Hospitals, offices and shops want to offer blind and partially sighted visitors a guide that needs no training and no attendant. The product is a wheeled lead robot. The visitor walks close behind with one hand on it, shows by light pressure where and how fast to go, and is led round people and furniture and kept away from stairs. It must carry a small bag, leave the visitor's feet free and never depend on sight for its warnings. If it loses power, staff must be able to wheel it away.

It works indoors on smooth, dry floors, with ramps and low door sills. People will tug at the handhold and lean on it. A lost sensor signal must stop the robot.

The first series is for exhibitions and field trials. It is a premium product: safety comes before cost. The maker is a machine builder's prototype shop. Five robots a year can't pay for moulds, and one fitter assembles each robot.

| Need | Target or limit |
|---|---|
| Volume | 5 a year |
| Length × width | at most 650 × 500 mm |
| Height | at most 1,150 mm |
| Mass | at most 25 kg |
| Handhold above floor | 850 to 1,050 mm |
| Speed | 1.1 m/s |
| Bag | 3 kg |
| Ramp, with bag | 5° |
| Door sill, from standstill | 5 mm |
| Running time | 4 h |
| Level pull at the handhold, any direction | 60 N: no damage, and no overturning |
| Weight leaned on the handhold | 300 N: no damage |
| Stair edge at full speed | stops short of it, with the hand still pushing 15 N |

# The design

**What the hand does to a tall, light robot**

The hand works almost a metre up. A pull of 60 N at 0.956 m makes 57 Nm. I budget 22 kg, or 216 N, so feet that resist this would have to stand 266 mm from the centre. At the 25 kg limit it is still 234 mm, and half of the widest allowed body is 250 mm. Walls, swivelling wheels and a few degrees of lean use up the rest. The robot therefore has to give way to a hard pull.

**Wheels under the middle**

Drive wheels at the tail would put the motors where the visitor's toes go. I put the drive axle amidships, with two casters ahead and two behind. The robot turns on the spot, and the tail can have a notch about 75 mm deep for the feet. Each gearmotor is 89 mm long behind its mounting face, so two fit back to back with 4 mm between them. The body becomes 568 × 443 mm.

Six rigid contacts would leave a drive wheel hanging over any hollow. Each wheel therefore sits on its own milled swing arm, pivoted 135 mm ahead of the axle. The frame stands on the arms through rubber bumpers, screwed down until each tyre carries 90 N. Over a hollow, a light spring and the arm's weight push the wheel down by up to 12 mm (135 mm × sin 5°).

**Sliding instead of tripping**

Fore and aft, a hard pull moves the weight onto casters, which roll. Sideways, the near tyre grips and becomes a tripping edge. I put a PTFE ring outside each tyre, 148 mm across against the tyre's 150 mm, so it rides 1 mm off the floor. Its edge lies 17.5 mm outside the tyre's flat tread. At a lean of 1/17.5, or 3.3°, it lifts the tyre clear.

With the centre of mass an estimated 36 mm ahead of the axle, the tipping edge passes 166 mm to its side. Tipping takes 216 N × 166/956 = 38 N. The ring then carries about 176 N, and at a friction of 0.1 it slides at 18 N. Sliding comes first while friction stays below about 0.2.

The ring also loads the axle: 176 N × 52.5 mm on 12 mm of steel gives 55 MPa at the outer bearing. The outer 6001 bearing takes 176 × 66.5/14 = 840 N, against a static rating of 2,360 N.

**Driving and stopping**

At the 25 kg limit with the bag, a 5° ramp and 2% rolling resistance ask for 29 N, or 1.1 Nm a wheel. The drive gives 1.5 Nm continuously and 3 Nm at peak. A 3,000 rpm motor through 21:1 turns a 150 mm wheel at 1.1 m/s. A 5 mm sill from standstill needs 105 N × 27 mm = 2.8 Nm with the bag aboard.

The spring-applied brakes hold 0.3 × 21 = 6.3 Nm a wheel, more than the tyres can grip, so a stop is a skid. At a friction of 0.6 the tyres give 108 N. From 1.1 m/s that is 0.12 m, plus 0.09 m for 80 ms of delay. Braking also unloads the tyres, so I estimate 0.3 m, and 0.55 m with a 15 N push.

**Seeing the edge in time**

Three range sensors look 16° down through a slit in the skirt and meet the floor at least 1.07 m ahead of the front casters. Three more look straight down, at the nose and under the rear lobes. A level scanner behind the same slit and twelve sonars watch for obstacles.

A fixed scanner in the head would see one plane only. Mine nods from 5° up to 40° down and sweeps both the floor and the space above it. Its 0.26 kg, some 60 mm above the axis, needs 0.15 Nm even lying flat. The 0.35 Nm motor gives 0.7 Nm through a 2:1 belt, before losses.

Two relays in series feed drives and brakes. The stop button, a drop signal or a lost heartbeat opens them. Each drop sensor's input has a pull-down, so a loose plug reads as a drop, and a comparator of its own, which opens the relays even if the controller hangs. The computer holds back its heartbeat once any other sensor, from the scanners to the grip's gauges, has missed two readings running. A gauge that reads beyond its range counts as missed. A latching knob in the tail notch lifts both brakes through cables, for wheeling a dead robot away.

**The neck and the grip**

An upright mast under the hand would stand on the rear of the bag deck, right ahead of the visitor's feet. The mast stands forward instead and leans back 19°. That leaves about 300 mm of deck behind it and brings the grip to 956 mm. With 300 N on the grip, the lever to the mast's foot is 329 mm: 99 Nm on a 40 × 40 × 2 mm aluminium tube, just under 30 MPa. The grip's middle lies ahead of the rear casters' contacts however they swivel, so leaning on it can't tip the robot backwards.

A joystick would move under a leaning hand. I use a rigid stem and a milled 7075 flexure with four spokes. A level push bends the two spokes across it, and strain gauges on their flanks read it. A vertical load of 300 N on the grip's middle, 5 mm ahead of the stem, puts 75 + 300 × 5/38 = 114 N on the front spoke, or about 54 MPa at 7 mm thick. A vibrator in the palm piece and a loudspeaker in the neck carry the warnings.

**Making five a year**

With no moulds, each cover's shape follows its process. The skirts and valance have upright walls, so each is a strip of 3 mm ABS bent hot. The deck and the neck's front are vacuum-formed over simple tools, with draft on the deck's rim. The head, grip and neck back are double-curved or carry bosses, so they are printed in PA12 with mostly 2.5 mm walls.

The base plate is 3 mm laser-cut steel; aluminium would save mass exactly where it steadies the robot. The upper plate is aluminium. Wheels, axles, posts and rings are turned; arms, clevises and cradle are milled; trays and brackets are cut and bent. Where two dowels locate a part, one has a round hole and the other a 5 mm slot. Two round holes would demand a spacing truer than the shop can hold.

Gearmotors, casters, bearings, tyres, sensors, computer and battery are bought.

**Cables, assembly and service**

The motor leads rise through bushed holes in the base plate, with slack for the arms. The head's leads run inside the mast and cross the level scanner's plane behind it, in its blind sector. The nodding scanner's leads hang in a loop.

The fitter works upwards: valance, drives and casters under the base plate, then battery, computer and boards, upper plate, mast, head and the other covers. The deck is held by magnets. Below it, the battery leaves through a hatch, and four screws and two sonar plugs free the front skirt. Casters unbolt from below.

**Check against the brief**

- **Volume:** met; nothing needs a mould for large series.
- **Size:** met, 568 × 443 × 1,043 mm, and 1,045 mm high at the worst angle of the nod.
- **Handhold:** met, 956 mm.
- **Mass:** to be tested on scales. The budget is 22 kg, but a sum piece by piece comes to 24.3 kg, which leaves little. The larger plates and battery named below would make it 26.9 kg, so 1.9 kg must be saved before release.
- **Speed, bag and ramp:** met, at 1.1 m/s and 1.1 of 1.5 Nm.
- **Sill:** to be tested; 2.8 of 3 Nm leaves little, and the bumper loads the tyre further as it climbs. If a wheel stalls, the drives need more peak torque.
- **Running time:** to be tested; 240 Wh at an estimated 58 W is 4.1 h with a new battery. An aged one will fall short. A 13 Ah pack worn to 80% still gives 250 Wh, or 4.3 h; its extra 0.6 kg must be saved elsewhere.
- **300 N leaned on the grip:** to be tested. With the weight on its middle, flexure, mast and mast foot stay at about 60 MPa or less; the foot bears most, 300 N × 308 mm on 96 × 10 mm. On the grip's very end it puts some 500 N on one spoke. A flexure 5 mm thick would see about 460 MPa there, close to what 7075 bears; at 7 mm it sees about 235 MPa. Its gauges give only 5/7 of the signal for that, so the reading of a light push has to be tested too. The 3 mm base plate also has to carry 300 N × 0.188 m = 56 Nm at the posts; its stress there has to be worked out before release, and the plate stiffened if that is too high.
- **60 N pull:** the mast bears it, with 60 N × 623 mm = 37 Nm or about 10 MPa, and so does the flexure, with 30 N × 9.5 mm on each of two spokes or about 40 MPa. The base plate's 60 N × 838 mm = 50 Nm isn't shown yet, and belongs in the same sum as the lean. The overturning target is missed. The robot gives way to a moderate tug. A fast yank or a full 60 N kept up can still overturn it, and a sill or deep carpet can catch the ring. It needs the grip at 860 mm and a wider stance in a body near 650 × 500 mm, whose larger plates add about 2 kg. To stand fast at 25 kg it would need 60 × 860/245 = 211 mm from the centre of mass to the tipping edge, but 250 mm less 34 mm from ring to wall and some 14 mm of lean leaves 202 mm. So it must still slide: with the centre of mass some 250 mm up and a friction of 0.1, 60 × 610/245 + 0.1 × 250 = 174 mm is enough. Toe room has to be worked out, and 60 N tested from every side.
- **Stair edge:** to be tested; an estimated 0.55 m against 1.07 m. A push of about 22 N would use up that lead, so the robot slows to 0.5 m/s once the head scanner finds the edge, up to 3 m off; from that speed the same push takes about 0.23 m. Rubber-padded stoppers under the frame are the last guard, and they don't hold against wheels that still drive. Each drop signal therefore also opens the relays directly, without the controller; false stops on ramps have to be tested. While a sensor sees the drop the relays stay open, so the robot can't back away by itself: staff have to wheel it off with the release knob.
- **Lost signal:** met for the drop sensors and the heartbeat, which open the stop chain. Any other lost sensor is caught by the computer, which then holds back its heartbeat: to be tested, plug by plug.
- **Wheeling away:** the release knob lifts both brakes without power, but the pull it takes and the drag of the back-driven gearboxes have to be measured.
- **Feet free:** not shown. The notch ends 46 mm behind the grip's middle, but the lobes beside it reach 77 mm further back; the toes' reach in a full stride has to be worked out.
- **Warnings without sight:** met in kind, by sound and touch; whether they are heard and felt in a busy hall has to be tested.
- **Leading by light pressure, round people and furniture:** not shown; the model has the sensors but no steering software, which has to be written and tested.
- **Cost:** not costed.

The model that follows doesn't have the lower grip, the wider body or the larger battery yet. The first two must be built and tested before any visitor takes the grip. The leaning, the stair edge, the stop on any other lost sensor, the room for the feet, the warnings and the steering must be tested by then too. The battery can come later.

design.py (build123d, millimetres) builds the pieces and their assembly, and ends with product, the parts list, where each made piece names the folder of its shop programs. Its other words: bodies: what moves as one, the first standing still; joins: how the copies of a body hold; joints: a tree, each at 0 in the pose drawn; holds_by: the pair that keeps a setting, or hand, or load; stops: copies that meet at the end of a range; couples: gears, screws, belts and cables; rolls: how it runs on the floor; springs: their two ends; cables: drawn only; order: each copy with the way it comes from, and how far; show: about six seconds of the product at work; along: threaded on before the wire is fixed; carries: the load of its use; yearly: how many are made in a year; spec: the ratings, loads, sizes and flows of such a product; drives: what moves each axis; tools: tool points with their payload; unit: two parts of one bought reducer or screw; tolerances: datums, sizes and fits that matter, by piece. Part 1 of 4:

FILE: design.py
"""Wheeled lead robot for visually impaired people. X is forward, Y left; the origin is on the floor under the drive axle."""

import functools
import math

from build123d import *


SIDES = (1, -1)  # left, right
PITCH = {3: 0.5, 4: 0.7, 5: 0.8, 6: 1.0}
CLEAR = {3: 3.4, 4: 4.5, 5: 5.5, 6: 6.6}
LEAD, EDGE = 0.5, 0.3  # lead-in chamfers
SEAM = 2
BOND = 0.15  # glue line
CLINCH = {3: (4.2, 6.3, 1.5), 4: (5.4, 7.9, 2)}  # self-clinching nuts: hole, body, height
DOWEL, DOWEL_SEAT = (4, 12), 7  # ISO 2338 m6 in H7 holes
DOWEL_SLOT, DOWEL_FLANK = (5, 4.06), 0.02  # length, width, and how closely each flank is placed; of each pair of dowels one locates in a round hole, and the other sets the angle in a milled slot that points at it

# Plans of the base: the nose's x, then (radius, turn, straight that follows) round the left half; the straight None closes it
SKIRT_PLAN = (341, [(110, 30, 4), (190, 22, 4), (500, 38, 170), (22, 102, 34), (120, 18, None), (-110, -30, 0)])
VALANCE_PLAN = (315, [(85, 30, 4), (215, 22, 4), (480, 38, 153), (12, 102, 34), (110, 18, None), (-120, -30, 0)])
DISH_PLAN = (321, [(90, 30, 4), (170, 22, 4), (480, 38, 137), (28, 102, 4), (100, 18, None), (-130, -30, 0)])

# Skirts; places on them are distances round the outline from the nose
SKIRT_T, SKIRT_Z, SKIRT_TOP, SKIRT_SPLIT = 3, 93, 338, 559
VALANCE_Z = 54
VALANCE_TABS, TAB_W, TAB_H, TAB_SLOT = (465, 560, 737), 20, 3.5, (3.4, 24)  # in slots of the base plate, they keep it 5 off the swinging rear casters
VALANCE_JOIN, VALANCE_GAP = 768, 1  # its ends meet in the notch
SLIT_Z, SLIT_H, SLIT_RUN, SLIT_BRIDGE = 280, 24, 354, 6
SLIT_LAP = (10, 4)  # of its dark window, at the ends and along the edges
NOTCH_AT, NOTCH_R, NOTCH_DEPTH = 274, 34, 4  # for a fingertip under the deck's front corner
PORT_Z, PORT_D, PORT_PITCH, PORTS = 225, 22, 109.5, 6
SLEEVE_FLANGE, SLEEVE_L, SLEEVE_BORE, SONAR_D, SONAR_L = 27, 14, 16.1, 16, 22
LAP_SIZE, LAP_Z = (2, 30, 150), 220
BRACKET_T, BRACKET_W, BRACKET_H, BRACKET_L, BRACKET_HOLE, BRACKET_SLIDE = 3, 20, 23, 34, 25, 2
LOWER_BRACKETS, UPPER_BRACKETS, VALANCE_BRACKETS = (600, 820), (300, 532, 600, 820), (175, 285, 745)
TONGUES = (225, 496)  # the front skirt rests on the base plate with these, and slides off once its four screws under the deck are out
TONGUE_L = 21  # they pass outside the wheel boxes

# Deck
DECK_Z, DECK_TOP, DECK_FLOOR, DECK_END, DECK_T = 340, 364, 351, 147, 2.7
DECK_RIM_R, DECK_DRAFT, DISH_RUN, DISH_R = 10, 3, 19, 16
DISH_LIP = (12, 8)  # run and height of the lip that keeps a spill from the seam at the neck
DECK_PROPS = [(-75, 0), (61, 0)]  # bosses that only rest on the upper plate
DECK_BOSSES, DECK_BOSS_D, DECK_BOSS_HOLE, MAGNET = [(x, side * y) for x, y in ((-94, 158), (88, 148)) for side in SIDES], 18, (8.1, 8), (8, 4)

# Neck
LEAN, NECK_X, CREASE_Z, NECK_T, PRINT_T = 19, 224, 790, 2.8, 2.5
# z, half width at the seam, x of the nose, angle of the flank, fullness
NECK_FRONT = [(340, 149, 341, 31, 0.67), (365, 149, 342, 30, 0.67), (395, 147, 341, 26, 0.68), (440, 140, 333, 22, 0.7), (490, 131, 315, 18, 0.74), (580, 113, 270, 12, 0.85), (680, 93, 216, 6, 0.95), (790, 72, 155, 1, 1.0)]
BACK_DEPTH, BACK_R = 34, 14
NECK_FOOT = [(340, 39, 2), (351, 35, 2), (359, 32, 3), (364, 25, 7), (371, 9, 12), (385, 2, 14), (410, 0, 14), (790, 0, 14)]  # z, flare behind the back, corner radius
FRONT_SPLIT_Z, BACK_SPLIT_Z = 772, 668  # front and back are each bonded from two pieces
LAP = 10
RIBS, RIB_T, RIB_BAND, RIB_SCREW_Y = (110, 400), 12, 7, 27  # along the neck
STOP_AT, STOP_D = (448, 42), 16  # along the neck, to the left
SPEAKER_AT, SPEAKER, SPEAKER_SEAT, GRILLE_D, GRILLE = 450, (36, 5), (40, 2.5), 2.5, ((0, 1), (5.5, 6), (11, 12))  # beside it, facing the user; rings of holes: radius, count

# Head
HEAD_W, HEAD_SEAM_X, HEAD_SEAM_Z, HEAD_TOP, HEAD_TAIL, HEAD_EDGE = 72, 72, 897, 941, -152, 8
TRAY_TAIL_Z, TRAY_ROOT_Z, TRAY_BLEND = 880, 867, 45
NOD, NOD_RANGE = (92, 936), (-5, 40)
EAR_R, EAR_EDGE, EAR_BLEND = 38, 28, 30
HOOD_LIP, HOOD_SLOPE, HOOD_LOOK, HOOD_EDGE = (191, 848), 49, 45, 2.5
HOOD_PANEL, HOOD_PANEL_DEPTH = (50, 104, 8), 1  # sunk round the window: length, width, corner
WINDOW_SIZE, WINDOW_DOWN, WINDOW_T = (42, 46), 35, 2
POD_W, POD_R, POD_Z, POD_TOP, POD_FRONT, POD_CORNER, POD_RAKE = 36, 69, 917, 1002, 139, 24, 3
POD_SWING, POD_SWING_EDGE = 52, 9
SHROUD_R, SHROUD_ANGLE = 81, 36
COVER_SCREWS = [(-133, 0), (-8, 57), (-8, -57)]
TRAY_PILLAR, TRAY_PILLAR_D, TRAY_PILLAR_SEAT = (-92, 20), 13, 5  # the head's shell is screwed to the bridge
SCANNER_X, SCANNER_Z, SCANNER_BODY, SCANNER_CAP, SCANNER_WAIST, HEIGHT = 96, 956, (60, 60, 38), 55, 43, 1043
SCANNER_HOLES = 40
GRIP_X, GRIP_Z, GRIP_PITCH, GRIP_HALF, GRIP_NECK, GRIP_NECK_X = -103, 956, 10, (49, 35, 14), 56, -5

# Inside of the head
RING_D, RING_T, RING_Z, SPOKE_W, RING_HUB, RING_SCREWS, HUB_SCREWS = 52, 7, 948, 2.5, 19, 45, 12
BLADE_R, BLADE_T, BLADE_L, BLADE_SLOT, GAUGE, GAUGE_R = 19, 0.8, 20, 2.5, (4, 2.5, 0.2), 13.5
STEM_D, STEM_FOOT, STEM_BORE, STEM_SCREWS, STEM_TAP, LINER = 18, 26, 5, 17, 8, (3.4, 4)
PLUG, PLUG_NOSE, PLUG_SEAT = (9, 10), (6, 6), 9.1
GRIP_RECESS, VIBRATOR = 6, (10, 3)
BRIDGE_X, BRIDGE_Z, BRIDGE_T, BRIDGE_SCREWS, BRIDGE_DOWELS = (-122, -14), 898, 10, (-60, -42), (-70, -32)
CHEEK_Y, CHEEK_T, CHEEK_BOSS = 39, 5, 19
HEAD_PLATE_X, HEAD_PLATE_Z, HEAD_PLATE_T, HEAD_PLATE_SCREWS, HEAD_PLATE_DOWELS = (31, 101), 815, 10, (49, 83), (39, 93)
CRADLE_W, CRADLE_X, CRADLE_T, CRADLE_STEM, CRADLE_BELOW, CRADLE_CORNER, CRADLE_TAP, POD_SCREWS = 66.6, (70, 122), 9, 16, 21, 10, 7, (85, 105)
STOP_PIN, STOP_PIN_R, NOD_END_PLAY, BELT_TAKE_UP = (6, 20), 15, 0.3, 1.5
NOD_SHAFT_D, NOD_SHAFT_PLAY, NOD_SHAFT_Y, NOD_BEARING, NOD_FLANGE = 8, 0.01, (-45, 64), (8, 16, 5), (18, 1.1)
BELT_PITCH, BELT_W, BELT_Y, PULLEY_TEETH, BELT_CENTRES, BELT_ANGLE = 2, 6, 59, (20, 40), 84.8, 255
NOD_MOTOR_D, NOD_MOTOR_L, NOD_MOTOR_HOLES, NOD_MOTOR_BOSS, NOD_MOTOR_SHAFT, NOD_MOTOR_SHAFT_L = 25, 66, 17, (7, 2.5), 4, 12.5
MOTOR_PLATE, MOTOR_PLATE_SCREWS, SINK_M3 = (54, 22, 3), 42, 6.8
CAMERA_SIZE, CAMERA_BACK, CAMERA_HOLES, CAMERA_BRACKET_T, CAMERA_EAR, CAMERA_WAY = (48, 62, 38), 44, (24, 40), 2, 20, 14

# Frame
PLATE_Z, PLATE_T, UPPER_Z, UPPER_T, PLATE_INSET = 115, 3, 320, 3, 5
POST_D, FOOT_AT, FOOT_HOLES, REAR_POST = 16, 120, 70, (-72, 112)
MAST_W, MAST_WALL, FOOT_T, FOOT_X, FOOT_W, MAST_WAY, MAST_SINK, MAST_PLAY = 40, 2, 10, (72, 215, 258), 96, 26, 2, 0.4
ACCESS_D, HATCH_X, HATCH_W, HATCH_SIDES = 10, (-64, 50), 200, (100, 328)

# Drive, with places along the axle as distances from the middle plane
WHEEL_D, WHEEL_W, TRACK, RIM_D, RIM_BORE, WEB_AT, WEB_T = 150, 40, 310, 130, 120, 10, 13
WHEEL_HOLES, WHEEL_HOLE_D, WHEEL_HOLE_R = 6, 25, 38
GLIDE_D, GLIDE_W, GLIDE_EDGE, GLIDE_PLAY, RIM_LIP = 148, 14, 1.5, 0.2, (134, 2)  # an anti-tip ring outside each tyre, 1 off the floor and 3 inside the valance
AXLE_D, AXLE_COLLAR, STUB_D, BEARING, SPACER_L = 12, 16, 8, (12, 28, 8), 6
WAVE_WASHER = (21, 27, 1)  # as fitted; it is 3 high when free, and presses the outer rings in with about 100 N
WHEEL_SLOT_L, WHEEL_GAP, BOX_R, BOX_T, BOX_EARS = 142, 4, 82, 2, 168
WHEEL_KEY, STUB_KEY = (4, 10), (2, 8)  # width, length
ARM_Y, ARM_W, ARM_HUB_W, ARM_HUB_D, ARM_EYE_D, ARM_TAIL_T, RETAINER_T, RETAINER_BORE = 91, 26, 49, 50, 24, 8, 4, 21
PIVOT_X, PIVOT_Z, BUMP, DROOP = 135, 40, 0.8, 5
PIVOT_D, PIVOT_PLAY, PIN_L, PIN_HEAD, PIN_GROOVE, PIN_GROOVE_AT, PIN_RELIEF, PIN_SET = 8, 0.02, 45, (12, 3), (7, 5), 23, 2.5, (4, 8)
BUMPER, BUMPER_DISC, BUMPER_STUD, BUMPER_Y, BUMPER_SQUEEZE, ARM_FLAT = (20, 13), 2, (6, 18), 118, 1, 23
BUSH, BUSH_FLANGE = (12, 8), (16, 2)  # ISO 2795
CLEVIS_L, CLEVIS_LUG, CLEVIS_FORK, CLEVIS_PLAY, CLEVIS_SCREWS, CLEVIS_DOWELS, CLEVIS_TAP = 22, 7, 24, 0.6, 16, 34, 11
ROD_X, ROD_D, ROD_HEAD, ROD_TAP, ROD_HOLE, BUFFER_T, TAIL_X = -40, 10, (22, 4), 11, 15, 3, -54
SPRING_WIRE, SPRING_D, SPRING_COILS, SPRING_FREE, SPRING_SEAT = 1.2, 20, 8, 95, (20.5, 2)  # 14 N as fitted: a tyre that follows a hollow keeps 30 to 38 N
GEAR_D, GEAR_L, GEAR_PILOT, GEAR_PCD, GEAR_SHAFT_L, RATIO = 42, 39, 25, 35, 13, 21
MOTOR_D, MOTOR_L, BRAKE_D, BRAKE_L, ENCODER_D, ENCODER_L, COUPLING_D = 56, 27, 39, 14, 28, 9, 18
LEVER_R, LEVER_W, LEVER_T, LEVER_STOP, RELEASE_STROKE = 30, 5, 4, (14, 6), 9  # the brakes' hand release

# Casters and stoppers
CASTER_D, CASTER_W, CASTER_TYRE, CASTER_TRAIL = 65, 46, (4, 14), 20
REAR_CASTER, FRONT_CASTER = (-142, 154), (215, 58)
CASTER_H, CASTER_PLATE, CASTER_HOLES, CASTER_BLOCK_W = 95, (55, 3), 40, 50
STOPPER_Z, STOPPER_T, STOPPER_W, STOPPER_FOOT, STOPPER_HOLES, PAD = 20, 6, 28, 30, (24, 38), (18, 4)
STOPPERS = ((128, 149, -15), (-86, 107, 180))  # x, y, heading
SKID_X, SKID_Y, SKID_Z, SKID_T, SKID_H, SKID_LEGS, SKID_TAP, SKID_PAD_T = (45, 152), 75, 20, 10, 12, ((79, 16), (147, 10)), 13, 3  # legs: x, width

# Supply, boards and sensors
BATTERY, BATTERY_X, BATTERY_Z, TRAY_T, TRAY_FLANGE, STRAP_W, FOAM_T = (82, 150, 100), -78, 60, 2, 20, 60, 5
COMPUTER, COMPUTER_X, COMPUTER_HOLES = (96, 150, 42), 22, (70, 164)
IMU, IMU_X, IMU_HOLES, USB_PITCH, USB_ROOM = (36, 26, 16), 175, 48, 18, 60
LEVEL_SCANNER_X, LEVEL_SCANNER_Z, STAND_T, STAND_X, STAND_W = 268, 225, 3, 236, 50
CLIFF_PLACES, CLIFF_HOLES = ((290, 0, 90), (-192, 189, 55), (-192, -189, -55)), 37  # x, y, heading; they look straight down
FAR_PLACES, FAR_DROP, FAR_TILT = ((296, 0, 0), (270, 60, 15), (270, -60, -15)), 23, 16  # these look through the slit, at the floor a metre further on
FAR_T, FAR_W, FAR_LEG, FAR_FLANGE, FAR_HOLES, FAR_WAY = 3, 48, 9, 22, (20, 12), 8
PANEL_X, PANEL_Z, PANEL_T, PANEL_W, PANEL_FLANGE, PANEL_WINDOW = -143, 282, 2, 120, 26, (108, 32)
BOARD_T, BOARD_LIFT, BOARD_STUD, BOARD_MARGIN, BOARD_CORNER, BOARD_HOLE_D = 1.6, 10, 3, 4, 3, 3.2
BOARDS = {"power": (86, 66), "safety": (96, 74), "driver": (72, 62), "sensor": (62, 70), "grip": (62, 62)}
BOARD_AT = {"power": [(-146, -149)], "safety": [(-138, 147)], "driver": [(142, 83), (142, -83)], "sensor": [(211, 62)], "grip": [(-52, 0)]}
MOTOR_WAY, CLIFF_WAY, TAIL_WAY, STOP_WAY, WAY_D, BUSH_WALL = (92, 56), (260, 0), (-130, 196), (190, 62), 16, 1.5
# Keyed sockets on the boards: series and poles, x, y, turn; those of the grip's board open sideways. On a board, only leads with the same job and pins share a type
SOCKETS = {
    "power": {"battery": ("VH2", -24, 24, 90), "drives": ("VH2", -4, 24, 90), "computer": ("XH2", 24, 27, 0), "sensors": ("XH3", 37, 8, 90)},
    "safety": {"supply": ("VH2", -41, 20, 90), "left": ("VH3", 31.5, 22, 90), "right": ("VH3", 42, 22, 90), "stop": ("XH4", -29, -32, 0), "release": ("XH2", -16, -32, 0), "bus": ("PH6", 43, -12, 90),
               "left tail": ("PH3", 12, -32.5, 0), "right tail": ("PH3", 23, -32.5, 0), "ahead": ("ZH3", 34, -32.5, 0)},
    "driver": {"supply": ("VH3", -29.5, -3, 90), "motor": ("NV3", -2, 25, 0), "brake": ("XH2", 31, 14, 90), "encoder": ("PH7", -16, -27, 0), "bus": ("ZH4", 31.5, -16, 90)},
    "sensor": {"supply": ("XH3", -26, 20, 90), "left cliff": ("ZH3", -26.5, 8, 90), "safety": ("PH6", -26.5, -6, 90), "computer": ("ZH4", -26.5, -20, 90),
               "inertial": ("PH5", -15.5, -30.5, 0), "right": ("ZH4", -3, -30.5, 0), "head": ("XH4", 10, -30, 0),
               "scanner": ("PH2", 26.5, -22, 90), "front cliff": ("PH3", 26.5, -12, 90), "right sonars": ("PH4", 26.5, 0, 90), "left sonars": ("PH4", 26.5, 13, 90),
               "left": ("ZH4", -12, 30.5, 0), "right cliff": ("ZH3", 0, 30.5, 0)},
    "grip": {"supply": ("PH4", 26, 14, 90), "scanner": ("PH2", 26, 1, 90), "camera": ("PH2", 26, -13, 90), "stop": ("XH2", 2, 24, 180), "speaker": ("PH3", 16, 26, 180),
             "nod": ("PH6", 8, -26, 0), "gauges": ("PH8", -11, -26, 0)},
}

AXLE_Z = WHEEL_D / 2
PLATE_TOP, UPPER_TOP = PLATE_Z + PLATE_T, UPPER_Z + UPPER_T
WHEEL_Y, RIM_W = TRACK / 2 - WHEEL_W / 2, WHEEL_W + GLIDE_W
WHEEL_SLOT = (WHEEL_SLOT_L, RIM_W + 2 * WHEEL_GAP)
OUTER_BEARING_Y = ARM_Y + ARM_HUB_W - WAVE_WASHER[2] - BEARING[2]
INNER_BEARING_Y = OUTER_BEARING_Y - SPACER_L - BEARING[2]
WEB_Y = WHEEL_Y + WEB_AT
STUB_Y = ARM_Y + GEAR_SHAFT_L + 0.5
COUPLING_Y, COUPLING_L = ARM_Y + 2.4, INNER_BEARING_Y - 2 - ARM_Y - 2.5
ARM_MID = ARM_Y + ARM_W / 2
CLEVIS_GAP = ARM_W + 2 * BUSH_FLANGE[1] + CLEVIS_PLAY
CLEVIS_W = CLEVIS_GAP + 2 * CLEVIS_LUG
TAIL_Z = AXLE_Z - ARM_HUB_D / 2  # its underside
SPRING_L = PLATE_Z - TAIL_Z - ARM_TAIL_T + SPRING_SEAT[1]
ROD_L = round(PLATE_Z - TAIL_Z + (PIVOT_X - ROD_X + ROD_HEAD[0] / 2) * math.tan(math.radians(DROOP)) + BUFFER_T, 1)
LIFT = PIVOT_X * math.sin(math.radians(BUMP)) - (AXLE_Z - PIVOT_Z) * (1 - math.cos(math.radians(BUMP)))  # of the axle, at full bump
BUMPER_Z = AXLE_Z + ARM_FLAT - BUMPER_SQUEEZE
SIN, COS = math.sin(math.radians(LEAN)), math.cos(math.radians(LEAN))
NECK_PLANE = Plane((NECK_X, 0, DECK_Z), x_dir=(-SIN, 0, COS), z_dir=(COS, 0, SIN))  # the seam: X up the neck, Z forward
MAST_Z = UPPER_TOP + FOOT_T
MAST_FROM, MAST_TO = (MAST_Z - MAST_SINK - DECK_Z) / COS, (HEAD_PLATE_Z + MAST_SINK - DECK_Z) / COS
STEM_X, STEM_Z = GRIP_X + GRIP_NECK_X, BRIDGE_Z + BRIDGE_T
GRIP_FLOOR, VIBRATOR_Z = HEAD_TOP + 1.5, RING_Z + RING_T + GRIP_RECESS


def polar(r, angle, about=(0, 0)):
    return (about[0] + r * math.cos(math.radians(angle)), about[1] + r * math.sin(math.radians(angle)))


def grid(dx, dy, about=(0, 0)):
    return [(about[0] + i * dx / 2, about[1] + j * dy / 2) for j in SIDES for i in SIDES]


def both_sides(*points):
    return [(x, side * y) for x, y in points for side in SIDES]


def seam_x(z):
    return NECK_X - (z - DECK_Z) * SIN / COS


def runs(plan):
    """The left half of a plan from the nose: (length, radius, start, angle of the normal) of each arc and straight (radius 0)."""
    def walk(spare):
        at, angle, out = (plan[0], 0), 0, []
        for r, turn, flat in plan[1]:
            out.append((r * math.radians(turn), r, at, angle))
            at, angle = polar(r, angle + turn, polar(-r, angle, at)), angle + turn
            flat = spare if flat is None else flat
            if flat:
                out.append((flat, 0, at, angle))
                at = polar(flat, angle + 90, at)
        return out, at[1]
    return walk(walk(0)[1] / (walk(0)[1] - walk(1)[1]))[0]


def half_round(plan):
    return sum(run[0] for run in runs(plan))


def on_plan(plan, s, inset=0):
    """x, y and the angle of the normal at the distance s round the outline from the nose; negative s is on the right."""
    left = abs(s)
    for length, r, at, angle in runs(plan):
        if left <= length + 1e-6:
            turn = math.degrees(left / r) if r else 0
            x, y = polar(-inset, angle + turn, polar(r, angle + turn, polar(-r, angle, at)) if r else polar(left, angle + 90, at))
            return (x, y, angle + turn) if s >= 0 else (x, -y, -angle - turn)
        left -= length


def at_wall(plan, s, z, width=0):
    """The place of a flat face of that width which lies against the inside of a skirt; X points outward."""
    x, y, angle = on_plan(plan, s, SKIRT_T)
    place = Pos(x, y, z) * Rot(0, 0, angle)
    sag = min((place.inverse() * Pos(on_plan(plan, s + k * width / 2, SKIRT_T)[:2])).position.X for k in (-1, 0, 1))
    return place * Pos(sag, 0, 0)


PORT_RUNS = [side * (k + 0.5) * PORT_PITCH for k in range(PORTS) for side in SIDES]
POSTS = grid(FOOT_HOLES, FOOT_HOLES, (FOOT_AT, 0)) + both_sides(REAR_POST)
CASTERS = both_sides(REAR_CASTER, FRONT_CASTER)
CASTER_SCREWS = [p for at in CASTERS for p in grid(CASTER_HOLES, CASTER_HOLES, at)]
CLEVIS_HOLES, CLEVIS_DOWEL_HOLES = (both_sides(*((PIVOT_X, ARM_MID + k * pitch / 2) for k in SIDES)) for pitch in (CLEVIS_SCREWS, CLEVIS_DOWELS))
BASE_DOWEL_HOLES, BASE_DOWEL_SLOTS = CLEVIS_DOWEL_HOLES[:2], CLEVIS_DOWEL_HOLES[2:]  # outer, inner
SKID_SCREWS = both_sides(*((x, SKID_Y) for x, _ in SKID_LEGS))
WHEEL_BOXES = both_sides((0, WHEEL_Y - WHEEL_GAP + WHEEL_SLOT[1] / 2))
BOX_SCREWS = [(k * BOX_EARS / 2, y) for _, y in WHEEL_BOXES for k in SIDES]
RODS, BUMPERS = both_sides((ROD_X, ARM_MID)), both_sides((0, BUMPER_Y))
STOPPER_PLACES = [Pos(x, side * y, PLATE_Z) * Rot(0, 0, side * heading) for x, y, heading in STOPPERS for side in SIDES]
STOPPER_SCREWS = [place * Pos(x, 0, 0) for place in STOPPER_PLACES for x in STOPPER_HOLES]
TRAY_HOLES = (STRAP_W - 20, BATTERY[1] + 1 + 2 * TRAY_T + TRAY_FLANGE + 6)
TRAY_SCREWS = grid(*TRAY_HOLES, (BATTERY_X, 0))
COMPUTER_SCREWS = grid(*COMPUTER_HOLES, (COMPUTER_X, 0))
IMU_SCREWS = [(IMU_X + k * IMU_HOLES / 2, 0) for k in SIDES]
STAND_SCREWS = both_sides((STAND_X - 20, 15))
CLIFFS = [Pos(x, y, PLATE_Z) * Rot(0, 0, heading) for x, y, heading in CLIFF_PLACES]
CLIFF_SCREWS = [place * Pos(k * CLIFF_HOLES / 2, 0, 0) for place in CLIFFS for k in SIDES]
FARS = [Pos(x, y, UPPER_Z) * Rot(0, 0, heading) for x, y, heading in FAR_PLACES]
FAR_SEAT = Pos(0, 0, -FAR_DROP) * Rot(0, FAR_TILT - 90, 0) * Rot(0, 0, 90)  # on its bracket; the beam leaves along -Z
FAR_SCREWS = [place * Pos(p) for place in FARS for p in both_sides(FAR_HOLES)]
WAYS = both_sides(MOTOR_WAY, TAIL_WAY) + [CLIFF_WAY]
PANEL_SCREWS = both_sides((PANEL_X + PANEL_FLANGE - 8, 35))
PANEL_PARTS = {"switch": -38, "fuse": -12, "socket": 11, "release": 37}  # y
BOARD_HOLES = {name: grid(size[0] - 2 * BOARD_MARGIN, size[1] - 2 * BOARD_MARGIN) for name, size in BOARDS.items()}
STANDOFFS = {name: [(x + u, y + v) for x, y in places for u, v in BOARD_HOLES[name]] for name, places in BOARD_AT.items()}
BASE_STANDOFFS = [p for name in ("power", "safety", "driver", "sensor") for p in STANDOFFS[name]]
FLIP = Rot(180, 0, 0)
LOWER_PLACES = [at_wall(SKIRT_PLAN, side * s, PLATE_TOP, BRACKET_W) for s in LOWER_BRACKETS for side in SIDES]
UPPER_PLACES = [at_wall(SKIRT_PLAN, side * s, UPPER_Z, BRACKET_W) * FLIP for s in UPPER_BRACKETS for side in SIDES]
VALANCE_PLACES = [at_wall(VALANCE_PLAN, side * s, PLATE_Z, BRACKET_W) * FLIP for s in VALANCE_BRACKETS for side in SIDES]
TONGUE_PLACES = [at_wall(SKIRT_PLAN, side * s, PLATE_TOP, BRACKET_W) for s in TONGUES for side in SIDES]
VALANCE_TOP = PLATE_Z - 1
TAB_PLACES = [at_wall(VALANCE_PLAN, side * s, 0) * Pos(SKIRT_T / 2, 0, 0) for s in VALANCE_TABS for side in SIDES]
HOOD_FACE = Pos(HOOD_LIP[0], 0, HOOD_LIP[1]) * Rot(0, 90 + HOOD_LOOK, 0) * Pos(WINDOW_DOWN, 0, 0)  # at the window, Z outward
CAMERA_EAR_HOLES = [(side * 10, 7 - CAMERA_EAR) for side in SIDES]
CAMERA_SCREWS = [HOOD_FACE * Pos(x, 0, z - CAMERA_BACK) for x, z in CAMERA_EAR_HOLES]
NOD_MOTOR = polar(BELT_CENTRES, BELT_ANGLE, NOD)
NOD_MOTOR_SCREWS, MOTOR_CLAMPS = ([polar(k * pitch / 2, BELT_ANGLE + 90, NOD_MOTOR) for k in SIDES] for pitch in (NOD_MOTOR_HOLES, MOTOR_PLATE_SCREWS))
CHEEK_SCREWS, CHEEK_DOWELS = ([(x, HEAD_PLATE_Z + HEAD_PLATE_T / 2) for x in low] + [(x, BRIDGE_Z + BRIDGE_T / 2) for x in high]
                              for low, high in ((HEAD_PLATE_SCREWS, BRIDGE_SCREWS), (HEAD_PLATE_DOWELS, BRIDGE_DOWELS)))
CHEEK_DOWEL_HOLES, CHEEK_DOWEL_SLOTS = CHEEK_DOWELS[::2], CHEEK_DOWELS[1::2]  # rear, front; the rear ones bear most of a weight on the grip
TRAY_PILLARS = both_sides(TRAY_PILLAR)
RING_HOLES = [polar(RING_SCREWS / 2, 45 + 90 * k) for k in range(4)]
GEAR_HOLES = [polar(GEAR_PCD / 2, 45 + 90 * k) for k in range(4)]


def spots(places, x=0):
    return [tuple((place * Pos(x, 0, 0)).position)[:2] for place in places]


# Holes of the two plates, by the screw that they pass or the thread that they have
BASE_CLEAR = {5: CASTER_SCREWS + CLEVIS_HOLES + RODS + SKID_SCREWS, 6: POSTS + spots(STOPPER_SCREWS)}
BASE_TAPPED = {3: IMU_SCREWS + spots(CLIFF_SCREWS) + BASE_STANDOFFS, 4: TRAY_SCREWS + COMPUTER_SCREWS + STAND_SCREWS + BOX_SCREWS, 6: BUMPERS}
UPPER_CLEAR = {3: spots(FAR_SCREWS), 6: POSTS}
UPPER_TAPPED = {4: DECK_BOSSES}


# ---------------------------------------------------------------- ways of shaping

ON_FLOOR = (Align.CENTER, Align.CENTER, Align.MIN)
HANGING = (Align.CENTER, Align.CENTER, Align.MAX)
ALONG_Y = (90, 0, 0)


def slab(z0, z1, plane=Plane.XY):
    return Solid.make_box(2400, 2400, z1 - z0, Plane(plane.from_local_coords((-1200, -1200, z0)), plane.x_dir, plane.z_dir))


def bore(places, d, depth):
    """Flat-bottomed holes down the Z of each place."""
    with Locations(*places):
        Cylinder(d / 2, depth, align=HANGING, mode=Mode.SUBTRACT)


def tap(places, d, depth):
    """Blind threads down the Z of each place, drilled three pitches deeper."""
    bore(places, d, depth)
    bore(places, d - PITCH[d], depth + 3 * PITCH[d])


def pin_seats(places, d, depth):
    """Blind reamed holes down the Z of each place, which end in the drill's point."""
    with Locations(*places):
        add(turned([(0, 0), (d, 0), (d, -depth), (0, -depth - 0.3 * d)]), mode=Mode.SUBTRACT)


def level(points, z):
    return [Pos(x, y, z) for x, y in points]


def from_side(points, y):
    """Places at (x, z) on a face at y, their Z pointing away from the middle plane."""
    return [Pos(x, y, z) * Rot(-math.copysign(90, y), 0, 0) for x, z in points]


def turned(profile):
    """A solid of revolution about Z from its (diameter, z) corners."""
    with BuildPart() as part:
        with BuildSketch(Plane.XZ):
            Polygon(*[(d / 2, z) for d, z in profile], align=None)
        revolve(axis=Axis.Z)
    return part.part


def sleeve(inside, outside, z0, z1):
    return turned([(inside, z0), (outside, z0), (outside, z1), (inside, z1)])


def ring(inside, outside, length, lead=0):
    if not lead:
        return sleeve(inside, outside, 0, length)
    return turned([(inside, lead), (inside + 2 * lead, 0), (outside - 2 * lead, 0), (outside, lead), (outside, length - lead), (outside - 2 * lead, length), (inside + 2 * lead, length), (inside, length - lead)])


def strip(path, t, width):
    """Sheet bent along the middle line path (x, z), with an inner radius of bend_radius(t), and round corners at its ends."""
    ways = [Vector(b[0] - a[0], b[1] - a[1]).normalized() for a, b in zip(path, path[1:])]
    lefts = [Vector(-w.Y, w.X) * t / 2 for w in ways]
    shifts = [lefts[0], *((a + b) / (1 + a.normalized().dot(b.normalized())) for a, b in zip(lefts, lefts[1:])), lefts[-1]]
    with BuildPart() as part:
        with BuildSketch(Plane.XZ) as side:
            Polygon(*[Vector(p) - s for p, s in zip(path, shifts)], *[Vector(p) + s for p, s in zip(path[::-1], shifts[::-1])], align=None)
            for p, s, a, b in zip(path[1:], shifts[1:], ways, ways[1:]):
                inward = s * math.copysign(1, a.cross(b).Z)
                fillet(side.vertices().sort_by_distance(Vector(p) + inward)[0], bend_radius(t))
                fillet(side.vertices().sort_by_distance(Vector(p) - inward)[0], bend_radius(t) + t)
        extrude(amount=width / 2, both=True)
        fillet([part.edges().sort_by_distance((x, k * width / 2, z)).filter_by(lambda e: abs(e.length - t) < 1e-6)[0] for x, z in (path[0], path[-1]) for k in SIDES], 3)
    return part.part


def bend_radius(t):
    return {2: 2, 3: 4, 6: 6}[t]


def outline(plan, inset=0):
    """The face inside a plan."""
    spans, s = [], 0
    for length, r, _, _ in runs(plan):
        spans.append((s, s + length, r))
        s += length
    nose, notch = spans[0][1], spans[-1][0]
    spans = [(-nose, 0, nose, True), *((a, (a + b) / 2, b, r) for a, b, r in spans[1:-1]), (notch, s, -notch, True), *((-b, -(a + b) / 2, -a, r) for a, b, r in spans[-2:0:-1])]
    edges = []
    for *marks, curved in spans:
        a, m, b = (on_plan(plan, k, inset)[:2] for k in marks)
        edges.append(Edge.make_three_point_arc(a, m, b) if curved else Edge.make_line(a, b))
    return Face(Wire(edges))


def row_at(rows, z):
    """The row at any height, on curves that pass through the given rows and never overshoot them."""
    rates = [[(v - u) / (b[0] - a[0]) for u, v in zip(a, b)] for a, b in zip(rows, rows[1:])]
    slopes = [rates[0], *([2 * p * q / (p + q) if p * q > 0 else 0 for p, q in zip(a, b)] for a, b in zip(rates, rates[1:])), rates[-1]]
    if not rows[0][0] < z < rows[-1][0]:
        k = 0 if z <= rows[0][0] else -1
        return [u + m * (z - rows[k][0]) for u, m in zip(rows[k], slopes[k])]
    k = max(i for i, r in enumerate(rows) if r[0] < z)
    h = rows[k + 1][0] - rows[k][0]
    t = (z - rows[k][0]) / h
    return [(1 + 2 * t) * (1 - t) ** 2 * a + t * (1 - t) ** 2 * h * p + t * t * (3 - 2 * t) * b + t * t * (t - 1) * h * q for a, b, p, q in zip(rows[k], rows[k + 1], slopes[k], slopes[k + 1])]


# ---------------------------------------------------------------- skirts and deck

def wall(plan, z0, z1, inset=0, t=SKIRT_T):
    with BuildPart() as part:
        extrude(Pos(0, 0, z0) * (outline(plan, inset) - outline(plan, inset + t)), z1 - z0, dir=(0, 0, 1))
    return part.part


def across(s):
    """The upright plane square to the skirt's straight side at s."""
    return Plane.YZ.offset(on_plan(SKIRT_PLAN, s)[0])


def cut_ports():
    with Locations([at_wall(SKIRT_PLAN, s, PORT_Z) for s in PORT_RUNS]):
        Cylinder(PORT_D / 2, 14, rotation=(0, 90, 0), mode=Mode.SUBTRACT)


def cut_slot(s0, s1, z, height):
    """A level slot in the skirt from s0 to s1, its ends square to the wall."""
    marks = [s0 + (s1 - s0) * k / 12 for k in range(13)]
    corners = [(*on_plan(SKIRT_PLAN, s, inset)[:2], z - height / 2) for inset, way in ((-8, 1), (10, -1)) for s in marks[::way]]
    add(Solid.extrude(Face(Wire.make_polygon(corners)), (0, 0, height)), mode=Mode.SUBTRACT)


def make_front_skirt():
    with BuildPart() as part:
        add(wall(SKIRT_PLAN, SKIRT_Z, SKIRT_TOP))
        split(bisect_by=across(SKIRT_SPLIT - SEAM / 2))
        cut_ports()
        for side in SIDES:
            cut_slot(side * SLIT_BRIDGE / 2, side * SLIT_RUN, SLIT_Z, SLIT_H)
            with Locations(at_wall(SKIRT_PLAN, side * NOTCH_AT, SKIRT_TOP - NOTCH_DEPTH + NOTCH_R)):
                Cylinder(NOTCH_R, 14, rotation=(0, 90, 0), mode=Mode.SUBTRACT)
    return part.part


def make_slit_window():
    with BuildPart() as part:
        add(wall(SKIRT_PLAN, SLIT_Z - SLIT_H / 2 - SLIT_LAP[1], SLIT_Z + SLIT_H / 2 + SLIT_LAP[1], SKIRT_T + BOND, WINDOW_T))
        for side in SIDES:
            x, y, angle = on_plan(SKIRT_PLAN, side * (SLIT_RUN + SLIT_LAP[0]))
            split(bisect_by=Plane((x, y, 0), z_dir=polar(side, angle - 90)))
    return part.part


def make_rear_skirt():
    with BuildPart() as part:
        add(wall(SKIRT_PLAN, SKIRT_Z, SKIRT_TOP))
        split(bisect_by=across(SKIRT_SPLIT + SEAM / 2), keep=Keep.BOTTOM)
        cut_ports()
        tail = half_round(SKIRT_PLAN)
        for side in SIDES:  # window for the switch panel
            cut_slot(side * (tail - PANEL_WINDOW[0] / 2), side * tail, PANEL_Z, PANEL_WINDOW[1])
    return part.part


def make_valance():
    with BuildPart() as part:
        add(wall(VALANCE_PLAN, VALANCE_Z, VALANCE_TOP))
        with Locations([Pos(0, 0, VALANCE_TOP) * place for place in TAB_PLACES]):
            Box(SKIRT_T, TAB_W, TAB_H, align=ON_FLOOR)
        with Locations(at_wall(VALANCE_PLAN, VALANCE_JOIN, VALANCE_Z)):
            Box(12, VALANCE_GAP, 200, mode=Mode.SUBTRACT)
    return part.part


def make_lap_strip():
    """Backs the upright seam between the skirts."""
    with BuildPart() as part:
        with BuildSketch():
            RectangleRounded(LAP_SIZE[2], LAP_SIZE[1], 3)
        extrude(amount=LAP_SIZE[0])
    return part.part


SLEEVE = [(PORT_D - 0.2, SKIRT_T), (PORT_D - 0.2, 0), (SLEEVE_FLANGE, 0), (SLEEVE_FLANGE, SKIRT_T - SLEEVE_L)]


def make_sonar_sleeve():
    with BuildPart() as part:
        add(turned([(0, SKIRT_T), *SLEEVE, (0, SKIRT_T - SLEEVE_L)]))
        Hole(SLEEVE_BORE / 2)
    return part.part


@functools.cache
def deck_body(t=0):
    """The deck's outside, or with t the room under it. It runs on past its edges, as the forming tool does."""
    slope = math.atan2(DECK_TOP - DECK_FLOOR, DISH_RUN)
    with BuildPart() as part:
        extrude(Pos(0, 0, DECK_Z - 6) * outline(SKIRT_PLAN, t - 0.3), DECK_TOP - t - DECK_Z + 6, dir=(0, 0, 1), taper=DECK_DRAFT)
        fillet(part.edges().group_by(Axis.Z)[-1], DECK_RIM_R - t)
        with BuildPart(mode=Mode.SUBTRACT) as dish:
            rims = ((DECK_FLOOR - t, DISH_RUN - 2), (DECK_TOP - t + 2, -2 - 2 / math.tan(slope)))
            add(Solid.make_loft([(Pos(0, 0, z) * outline(DISH_PLAN, inset - t * math.tan(slope / 2))).outer_wire() for z, inset in rims], ruled=True))
            fillet(dish.edges().group_by(Axis.Z)[0], DISH_R + t)
            (run, rise), floor = DISH_LIP, DECK_FLOOR - t
            foot = DECK_END - run + t * math.tan(math.atan2(rise, run) / 2)
            with BuildSketch(Plane.XZ):
                Polygon((foot - run / 4, floor - rise / 4), (400, floor - rise / 4), (400, floor + 1.25 * rise), (foot + 1.25 * run, floor + 1.25 * rise), align=None)
            extrude(amount=250, both=True, mode=Mode.SUBTRACT)
        fillet(part.faces().filter_by(Plane.XY).sort_by(Axis.Z)[-1].inner_wires()[0].edges(), DISH_R - t)
    return part.part


def make_deck():
    with BuildPart() as part:
        add(deck_body())
        add(deck_body(DECK_T), mode=Mode.SUBTRACT)
        split(bisect_by=Plane.XY.offset(DECK_Z))
        split(bisect_by=Plane.YZ.offset(DECK_END), keep=Keep.BOTTOM)
    return part.part


DECK_BOSS_L = DECK_FLOOR - DECK_T - UPPER_TOP


def make_deck_boss():
    """It drops over a screw's head on the upper plate, and its magnet holds it there."""
    with BuildPart() as part:
        Cylinder(DECK_BOSS_D / 2, DECK_BOSS_L, align=HANGING)
        chamfer(part.edges().filter_by(GeomType.CIRCLE).sort_by(Axis.Z)[-1], LEAD)
        bore([Pos()], *DECK_BOSS_HOLE)
    return part.part


# ---------------------------------------------------------------- neck

def front_point(z, t, inset):
    """A point of the neck's front, or of a skin so far inside it; t runs from the nose (0) to the left seam (1) and on."""
    def outer(z, t):
        _, w, nose, flank, full = row_at(NECK_FRONT, z)
        a, b = Vector(nose, 0, z), Vector(seam_x(z), w, z)
        apex = Vector(nose, w - (nose - b.X) * math.tan(math.radians(flank)), z)
        if t > 1:
            return b + (b - apex) * 3 * full * (t - 1)
        return a * (1 - t) ** 3 + (a + (apex - a) * full) * 3 * t * (1 - t) ** 2 + (b + (apex - b) * full) * 3 * t * t * (1 - t) + b * t ** 3
    if not inset:
        return outer(z, t)
    normal = (outer(z, t + 0.001) - outer(z, t - 0.001)).cross(outer(z + 0.5, t) - outer(z - 0.5, t)).normalized()
    flat = Vector(normal.X, normal.Y * (t > 0), 0)
    return outer(z, t) - flat * (inset / flat.length ** 2)


@functools.cache
def front_body(inset, z0, z1, count):
    sections = []
    for k in range(count):
        z = z0 + (z1 - z0) * k / (count - 1)
        half = [front_point(z, i / 10, inset) for i in range(12)]
        points = [Vector(p.X, -p.Y, z) for p in half[:0:-1]] + half
        sections.append(Wire([Edge.make_spline(points, parameters=list(range(len(points)))), Edge.make_line(points[-1], points[0])]))
    return Solid.make_loft(sections)


def neck_body(inset):
    """It runs on past both ends, as the forming tool does."""
    return front_body(inset, DECK_Z - 50, FRONT_SPLIT_Z + 28, 22)


def make_neck_front():
    with BuildPart() as part:
        add(neck_body(0))
        add(neck_body(NECK_T), mode=Mode.SUBTRACT)
        add(slab(DECK_Z, FRONT_SPLIT_Z), mode=Mode.INTERSECT)
        split(bisect_by=NECK_PLANE.offset(SEAM / 2))
    return part.part


def back_section(z, inset):
    _, w, _, flank, _ = row_at(NECK_FRONT, z)
    _, flare, r = row_at(NECK_FOOT, z)
    if inset:
        flare, r = max(0, 371 - z), BACK_R - inset
    x, splay = seam_x(z), math.radians(0.88 * flank)
    w, rear, past = w - inset / math.cos(splay), x - flare - (BACK_DEPTH - inset) / COS, 3 + inset
    centre = (rear + r, w + (x - rear - r) * math.tan(splay) - r / math.cos(splay))
    half = [(x + past, w - past * math.tan(splay)), *(polar(r, a, centre) for a in (90 - math.degrees(splay), 135 - math.degrees(splay) / 2, 180))]
    a, b, c, d, e, f, g, h = [(u, v, z) for u, v in half] + [(u, -v, z) for u, v in half[::-1]]
    return Wire([Edge.make_line(a, b), Edge.make_three_point_arc(b, c, d), Edge.make_line(d, e), Edge.make_three_point_arc(e, f, g), Edge.make_line(g, h), Edge.make_line(h, a)])


def back_body(inset, heights):
    return Solid.make_loft([back_section(z, inset) for z in heights], ruled=True)


def back_screws(u):
    return [NECK_PLANE.location * Pos(u, side * RIB_SCREW_Y, -BACK_DEPTH) * FLIP for side in SIDES]


def make_neck_back():
    heights = [DECK_Z, 351, 356, 359, 362, 365, 371, 377, 385, 395, 410, 425, 440, 490, 580, BACK_SPLIT_Z]
    lap, ledge = BACK_SPLIT_Z + LAP, BACK_SPLIT_Z - 3
    with BuildPart() as part:
        add([back_body(0, heights), back_body(PRINT_T + BOND, [BACK_SPLIT_Z, lap])])
        add([back_body(PRINT_T, [z for z in heights[:-1] if not DECK_Z < z < 371] + [ledge]), back_body(2 * PRINT_T, [ledge - 1, lap + 1])], mode=Mode.SUBTRACT)
        split(bisect_by=NECK_PLANE.offset(-SEAM / 2), keep=Keep.BOTTOM)
        bore(back_screws(RIBS[0]), CLEAR[4], 5)
    return part.part

def rib(u):
    """A bulkhead bonded into the neck's front. It forks round the mast and reaches the back shell."""
    z = DECK_Z + u * COS
    low, high, fork = z - 15, z + 65, RIB_SCREW_Y + RIB_T / 2 + 1
    with BuildPart() as part:
        add(NECK_PLANE.location.inverse() * front_body(NECK_T + BOND, low, high, 5))
        add(slab(u - RIB_T / 2, u + RIB_T / 2, Plane.YZ), mode=Mode.INTERSECT)
        split(bisect_by=Plane.XY.offset(SEAM))
        with BuildPart(mode=Mode.SUBTRACT):
            add(NECK_PLANE.location.inverse() * front_body(NECK_T + RIB_BAND, low, high, 5))
            split(bisect_by=Plane.XY.offset(SEAM + RIB_BAND))
            with Locations((u, 0, 0)):
                Box(200, RIB_T, 400, mode=Mode.SUBTRACT)
        with Locations((u, 0, PRINT_T - BACK_DEPTH)):
            Box(RIB_T, 2 * fork, BACK_DEPTH - PRINT_T + MAST_W / 2 + 14, align=ON_FLOOR)
        with Locations((u, 0, MAST_W / 2)):
            Box(2 * RIB_T, MAST_W + 0.6, 80, align=HANGING, mode=Mode.SUBTRACT)
        bore([Pos(u, 0, MAST_W / 2) * FLIP], 6, 12)
        bore([Pos(u, side * RIB_SCREW_Y, PRINT_T - BACK_DEPTH) * FLIP for side in SIDES], 5, 10)
    return part.part


def make_lower_rib():
    return rib(RIBS[0])


def make_upper_rib():
    return rib(RIBS[1])


# ---------------------------------------------------------------- head

def head_prism(inset, z0, z1):
    w, tail, waist = HEAD_W - inset, HEAD_TAIL + inset, 20
    with BuildPart() as part:
        with BuildSketch(Plane.XY.offset(z0)):
            with BuildLine():
                Polyline((waist, -w), (HEAD_SEAM_X + 20, -w), (HEAD_SEAM_X + 20, w), (waist, w))
                for side in SIDES:
                    Bezier((waist, side * w), (waist - 100, side * w), (tail, side * (w - 12)), (tail, 0))
            make_face()
        extrude(amount=z1 - z0)
    return part.part


def tray_body(inset):
    def back(z):
        return (seam_x(z) - (BACK_DEPTH - inset) / COS, z)
    with BuildPart() as part:
        with BuildSketch(Plane.XZ) as side:
            Polygon(back(CREASE_Z), (100, CREASE_Z), (100, 930), (HEAD_TAIL - 10, 930), (HEAD_TAIL - 10, TRAY_TAIL_Z + inset), back(TRAY_ROOT_Z + inset), align=None)
            fillet(side.vertices().sort_by_distance(back(TRAY_ROOT_Z))[0], TRAY_BLEND + inset)
        extrude(amount=100, both=True)
        add(head_prism(inset, 700, 1000), mode=Mode.INTERSECT)
        boxes = [(e, e.bounding_box()) for e in part.edges()]
        fillet([e for e, b in boxes if b.max.Z < 900 and b.max.X < 50 and b.size.X > 1 and b.size.Z > 0.01], BACK_R - inset)
    return part.part


STOP_PLACE = NECK_PLANE.location * Pos(STOP_AT[0], -STOP_AT[1], -BACK_DEPTH) * FLIP
SPEAKER_PLACE = NECK_PLANE.location * Pos(SPEAKER_AT, 0, PRINT_T - BACK_DEPTH)  # Z inward
STEM_HOLES = [(STEM_X, side * STEM_SCREWS / 2) for side in SIDES]
COVER_SEAT = HEAD_SEAM_Z - 5


def make_head_tray():
    """The upper half of the neck's back, with the underside of the head."""
    with BuildPart() as part:
        add([tray_body(0), back_body(0, [BACK_SPLIT_Z, CREASE_Z])])
        add([tray_body(PRINT_T), back_body(PRINT_T, [BACK_SPLIT_Z, CREASE_Z])], mode=Mode.SUBTRACT)
        split(bisect_by=NECK_PLANE.offset(-SEAM / 2), keep=Keep.BOTTOM)
        split(bisect_by=Plane.XY.offset(HEAD_SEAM_Z - SEAM / 2), keep=Keep.BOTTOM)
        with BuildPart():  # pillars for the screws into the cover and the bridge
            with Locations(level(COVER_SCREWS, HEAD_SEAM_Z)):
                Cylinder(5.5, 45, align=HANGING)
            with Locations(level(TRAY_PILLARS, BRIDGE_Z)):
                Cylinder(TRAY_PILLAR_D / 2, 45, align=HANGING)
            add(tray_body(1), mode=Mode.INTERSECT)
        bore(level(TRAY_PILLARS, BRIDGE_Z), CLEAR[4], TRAY_PILLAR_SEAT)
        bore(level(TRAY_PILLARS, BRIDGE_Z - TRAY_PILLAR_SEAT), 8, 40)
        bore(level(COVER_SCREWS, HEAD_SEAM_Z), CLEAR[3], 6)
        bore(level(COVER_SCREWS, COVER_SEAT), 6.5, 45)
        bore(level(STEM_HOLES, HEAD_SEAM_Z), 8.5, 40)
        bore(back_screws(RIBS[1]), CLEAR[4], 5)
        bore([STOP_PLACE], STOP_D + 0.3, 5)
        add(SPEAKER_PLACE * sleeve(SPEAKER[0] + 2 * BOND, SPEAKER_SEAT[0], -1, SPEAKER_SEAT[1]))
        bore([SPEAKER_PLACE * Pos(*polar(r, 360 * k / count), 1) for r, count in GRILLE for k in range(count)], GRILLE_D, 5)
    return part.part


def brow_body(inset):
    """Ears and hood, as one outline with its upper edges rounded."""
    lip, r, floor = polar(-inset, 90 - HOOD_SLOPE, polar(-inset, -HOOD_LOOK, HOOD_LIP)), EAR_R - inset, CREASE_Z + inset
    with BuildPart() as part:
        with BuildSketch(Plane.XZ) as side:
            Polygon((0, floor), (lip[0] - (lip[1] - floor), floor), lip, polar(125, 180 - HOOD_SLOPE, lip), (NOD[0], NOD[1] + r), (0, NOD[1] + r), align=None)
            with Locations(NOD):
                Circle(r)
            fillet(side.vertices().sort_by_distance(polar(r, -22, NOD))[0], 6 + inset)
        extrude(amount=HEAD_W - inset, both=True)
        fillet([e for e in part.edges() if abs(e.center().Y) > HEAD_W - inset - 0.01 and e.center().Z > lip[1] and e.center().X > 1], EAR_EDGE - inset)
        if not inset:
            fillet([e for e in part.faces().sort_by_distance(HOOD_FACE.position)[0].edges() if e.center().Z > floor + 1], HOOD_EDGE)
    return part.part


def make_head_front():
    butt, throat = FRONT_SPLIT_Z + 2 * BOND, CREASE_Z + 26
    with BuildPart() as part:
        add([brow_body(0), front_body(0, CREASE_Z, throat, 2) & slab(110, 300, Plane.YZ), front_body(0, butt, CREASE_Z, 2), front_body(NECK_T + BOND, FRONT_SPLIT_Z - LAP, butt, 2)])
        add([brow_body(PRINT_T), front_body(NECK_T + PRINT_T, FRONT_SPLIT_Z - LAP - 1, throat - 4, 2)], mode=Mode.SUBTRACT)
        split(bisect_by=NECK_PLANE.offset(SEAM / 2))
        with BuildSketch(Plane.XZ):
            with Locations((HEAD_SEAM_X + SEAM / 2, HEAD_SEAM_Z - SEAM / 2)):
                Rectangle(100, 100, align=(Align.MAX, Align.MIN))
        extrude(amount=100, both=True, mode=Mode.SUBTRACT)
        with BuildPart(mode=Mode.SUBTRACT) as swing:  # room for the pod to nod
            with Locations((NOD[0], 0, NOD[1])):
                Cylinder(POD_SWING, 2 * (POD_W + SEAM), rotation=ALONG_Y)
            fillet(swing.edges().filter_by(GeomType.CIRCLE), POD_SWING_EDGE)
        for grow, depth, mode in ((PRINT_T, PRINT_T + HOOD_PANEL_DEPTH, Mode.ADD), (0, HOOD_PANEL_DEPTH, Mode.SUBTRACT)):
            with BuildSketch(Plane(HOOD_FACE)):
                RectangleRounded(HOOD_PANEL[0] + 2 * grow, HOOD_PANEL[1] + 2 * grow, HOOD_PANEL[2] + grow)
            extrude(amount=-depth, mode=mode)
        with Locations(HOOD_FACE):
            Box(*WINDOW_SIZE, 2 * (PRINT_T + HOOD_PANEL_DEPTH) + 2, mode=Mode.SUBTRACT)
    return part.part


def make_window():
    with BuildPart() as part:
        Box(WINDOW_SIZE[0] - 2 * BOND, WINDOW_SIZE[1] - 2 * BOND, WINDOW_T, align=ON_FLOOR)
    return part.part


def cover_body(inset):
    with BuildPart() as part:
        add(head_prism(inset, 880, HEAD_TOP - inset))
        fillet([e for e in part.edges().group_by(Axis.Z)[-1] if e.center().X < HEAD_SEAM_X], HEAD_EDGE - inset)
        with BuildPart() as ears:
            centre, width, sunk = (HEAD_SEAM_X + SEAM, NOD[1]), HEAD_W - 0.5 - inset, HEAD_TOP - 1 - inset
            with BuildSketch(Plane.XZ) as side:  # their backs run out into the top
                with Locations(centre):
                    Circle(EAR_R - inset)
                Polygon((0, 880), (130, 880), (130, sunk), (0, sunk), align=None)
                fillet(side.vertices().sort_by_distance((centre[0] - EAR_R, sunk))[0], EAR_BLEND + inset)
                Polygon((centre[0], 870), (140, 870), (140, 1000), (centre[0], 1000), align=None, mode=Mode.SUBTRACT)
            extrude(amount=width, both=True)
            fillet([e for e in ears.edges() if abs(e.center().Y) > width - 0.01 and e.center().Z > sunk - 0.01 and e.center().X < centre[0] - 0.01], EAR_EDGE - inset)
        with BuildPart() as shroud:
            with Locations((NOD[0], 0, NOD[1])):
                Cylinder(SHROUD_R - inset, 2 * (POD_W + SEAM + PRINT_T + 0.5 - inset), rotation=ALONG_Y)
            fillet(shroud.edges().filter_by(GeomType.CIRCLE), HEAD_EDGE - inset)
            rear = polar(-1, SHROUD_ANGLE)
            split(bisect_by=Plane((NOD[0], 0, NOD[1]), z_dir=(rear[0], 0, rear[1])).offset(inset))
            split(bisect_by=Plane.XY.offset(HEAD_TOP - 12))
    return part.part


def make_head_cover():
    with BuildPart() as part:
        add(cover_body(0))
        add(cover_body(PRINT_T), mode=Mode.SUBTRACT)
        split(bisect_by=Plane.XY.offset(HEAD_SEAM_Z + SEAM / 2))
        split(bisect_by=Plane.YZ.offset(HEAD_SEAM_X - SEAM / 2), keep=Keep.BOTTOM)
        with Locations((NOD[0], 0, NOD[1])):
            Cylinder(POD_R + 4, 2 * (POD_W + SEAM), rotation=ALONG_Y, mode=Mode.SUBTRACT)
        with Locations(level(COVER_SCREWS, HEAD_SEAM_Z)):  # bosses
            Cylinder(4.5, HEAD_TOP - 1 - HEAD_SEAM_Z, align=ON_FLOOR)
        bore([place * FLIP for place in level(COVER_SCREWS, HEAD_SEAM_Z)], 4, 8)
        bore([Pos(STEM_X, 0, HEAD_TOP)], STEM_FOOT + 2, 5)
    return part.part


def pod_body(inset):
    floor, top = POD_Z - inset, POD_TOP - inset
    def front(z):
        return (POD_FRONT - inset - (z - POD_Z) * math.tan(math.radians(POD_RAKE)), z)
    with BuildPart() as part:
        with BuildSketch(Plane.XZ):
            with Locations(NOD):
                Circle(POD_R - inset)
            Polygon((NOD[0], 900), (160, 900), (160, 1020), (NOD[0], 1020), align=None)
            Polygon((0, floor), front(floor), front(top), (0, top), align=None, mode=Mode.INTERSECT)
        extrude(amount=POD_W - inset, both=True)
        fillet([e for e in part.edges() if e.center().X > POD_FRONT - 10 and abs(e.center().Y) > 20 and e.length > 60], POD_CORNER - inset)
        if not inset:
            fillet([e for e in part.edges() if e.bounding_box().max.Z > top - 0.1 and (e.bounding_box().min.Z > top - 0.1 or e.center().X < NOD[0]) and (abs(e.center().Y) > 1 or e.center().X > NOD[0])], 3)
    return part.part


POD_SCREW_PLACES = [place for side in SIDES for place in from_side([(x, SCANNER_Z - CRADLE_T / 2) for x in POD_SCREWS], side * POD_W)]


def make_pod():
    with BuildPart() as part:
        add(pod_body(0))
        add(pod_body(PRINT_T), mode=Mode.SUBTRACT)
        bore([Pos(SCANNER_X, 0, POD_TOP)], SCANNER_CAP + 1, 6)
        with BuildSketch(Plane.XZ):  # slots that straddle the shaft
            with Locations((NOD[0], NOD[1] - 20)):
                SlotCenterToCenter(40, NOD_SHAFT_D + 4, rotation=90)
        extrude(amount=POD_W, both=True, mode=Mode.SUBTRACT)
        with Locations(POD_SCREW_PLACES):
            CounterSinkHole(CLEAR[3] / 2, 3.4, 4, 90)
    return part.part


def free_blades(place, depth):
    """A recess down the Z of the place, so that only the ring's four corners are clamped."""
    bore([place], 2 * BLADE_R - 2, depth)
    with Locations(place):
        for angle in (0, 90):
            Box(2 * (BLADE_R + BLADE_T + BLADE_SLOT), BLADE_L + 1, 1, rotation=(0, 0, angle), align=HANGING, mode=Mode.SUBTRACT)


def make_grip():
    """The palm piece, with a seat for the flexure's ring; Z is 0 at its middle."""
    seat = RING_Z + RING_T - GRIP_Z
    with BuildPart() as part:
        add(Rot(0, -GRIP_PITCH, 0) * Solid.make_sphere(1, Plane.YZ).transform_geometry(Matrix([[GRIP_HALF[0], 0, 0, 0], [0, GRIP_HALF[1], 0, 0], [0, 0, GRIP_HALF[2], 0], [0, 0, 0, 1]])))
        split(bisect_by=Plane.XY.offset(GRIP_FLOOR - GRIP_Z))
        centre = Pos(GRIP_NECK_X, 0, seat)
        bore([centre * Pos(0, 0, -RING_T)], GRIP_NECK + 0.4, 20)
        bore([centre], RING_D + 0.3, 20)
        free_blades(centre * FLIP, GRIP_RECESS)
        bore([centre * FLIP], VIBRATOR[0] + 2 * BOND, GRIP_RECESS + VIBRATOR[1])
        bore([centre * Pos(p) * FLIP for p in RING_HOLES], 4, 6.5)
    return part.part


def make_grip_collar():
    """Clamps the ring into the grip, and stays clear of the stem."""
    height = RING_Z - GRIP_FLOOR
    with BuildPart() as part:
        add(ring(STEM_D + 1.4, GRIP_NECK, height))
        free_blades(Pos(0, 0, height), 3)
        bore(level(RING_HOLES, height), CLEAR[3], height)
        bore(level(RING_HOLES, 3.5), 6.2, 4)
    return part.part


# ---------------------------------------------------------------- frame

def pierce(clear={}, tapped={}):
    """Screw holes in the sketch of a plate."""
    for d, points in [(CLEAR[m], points) for m, points in clear.items()] + list(tapped.items()):
        with Locations(*points):
            Circle(d / 2, mode=Mode.SUBTRACT)


def openings(points, d):
    with Locations(*points):
        Circle(d / 2, mode=Mode.SUBTRACT)


def bracket_slots(places):
    """The brackets slide out in these to meet the covers."""
    for place in places:
        with Locations(spots([place], -BRACKET_HOLE)):
            SlotCenterToCenter(2 * BRACKET_SLIDE, CLEAR[4], rotation=math.degrees(math.atan2(place.x_axis.direction.Y, place.x_axis.direction.X)), mode=Mode.SUBTRACT)


TRAY_LEG = BATTERY[1] / 2 + 0.5 + TRAY_T / 2
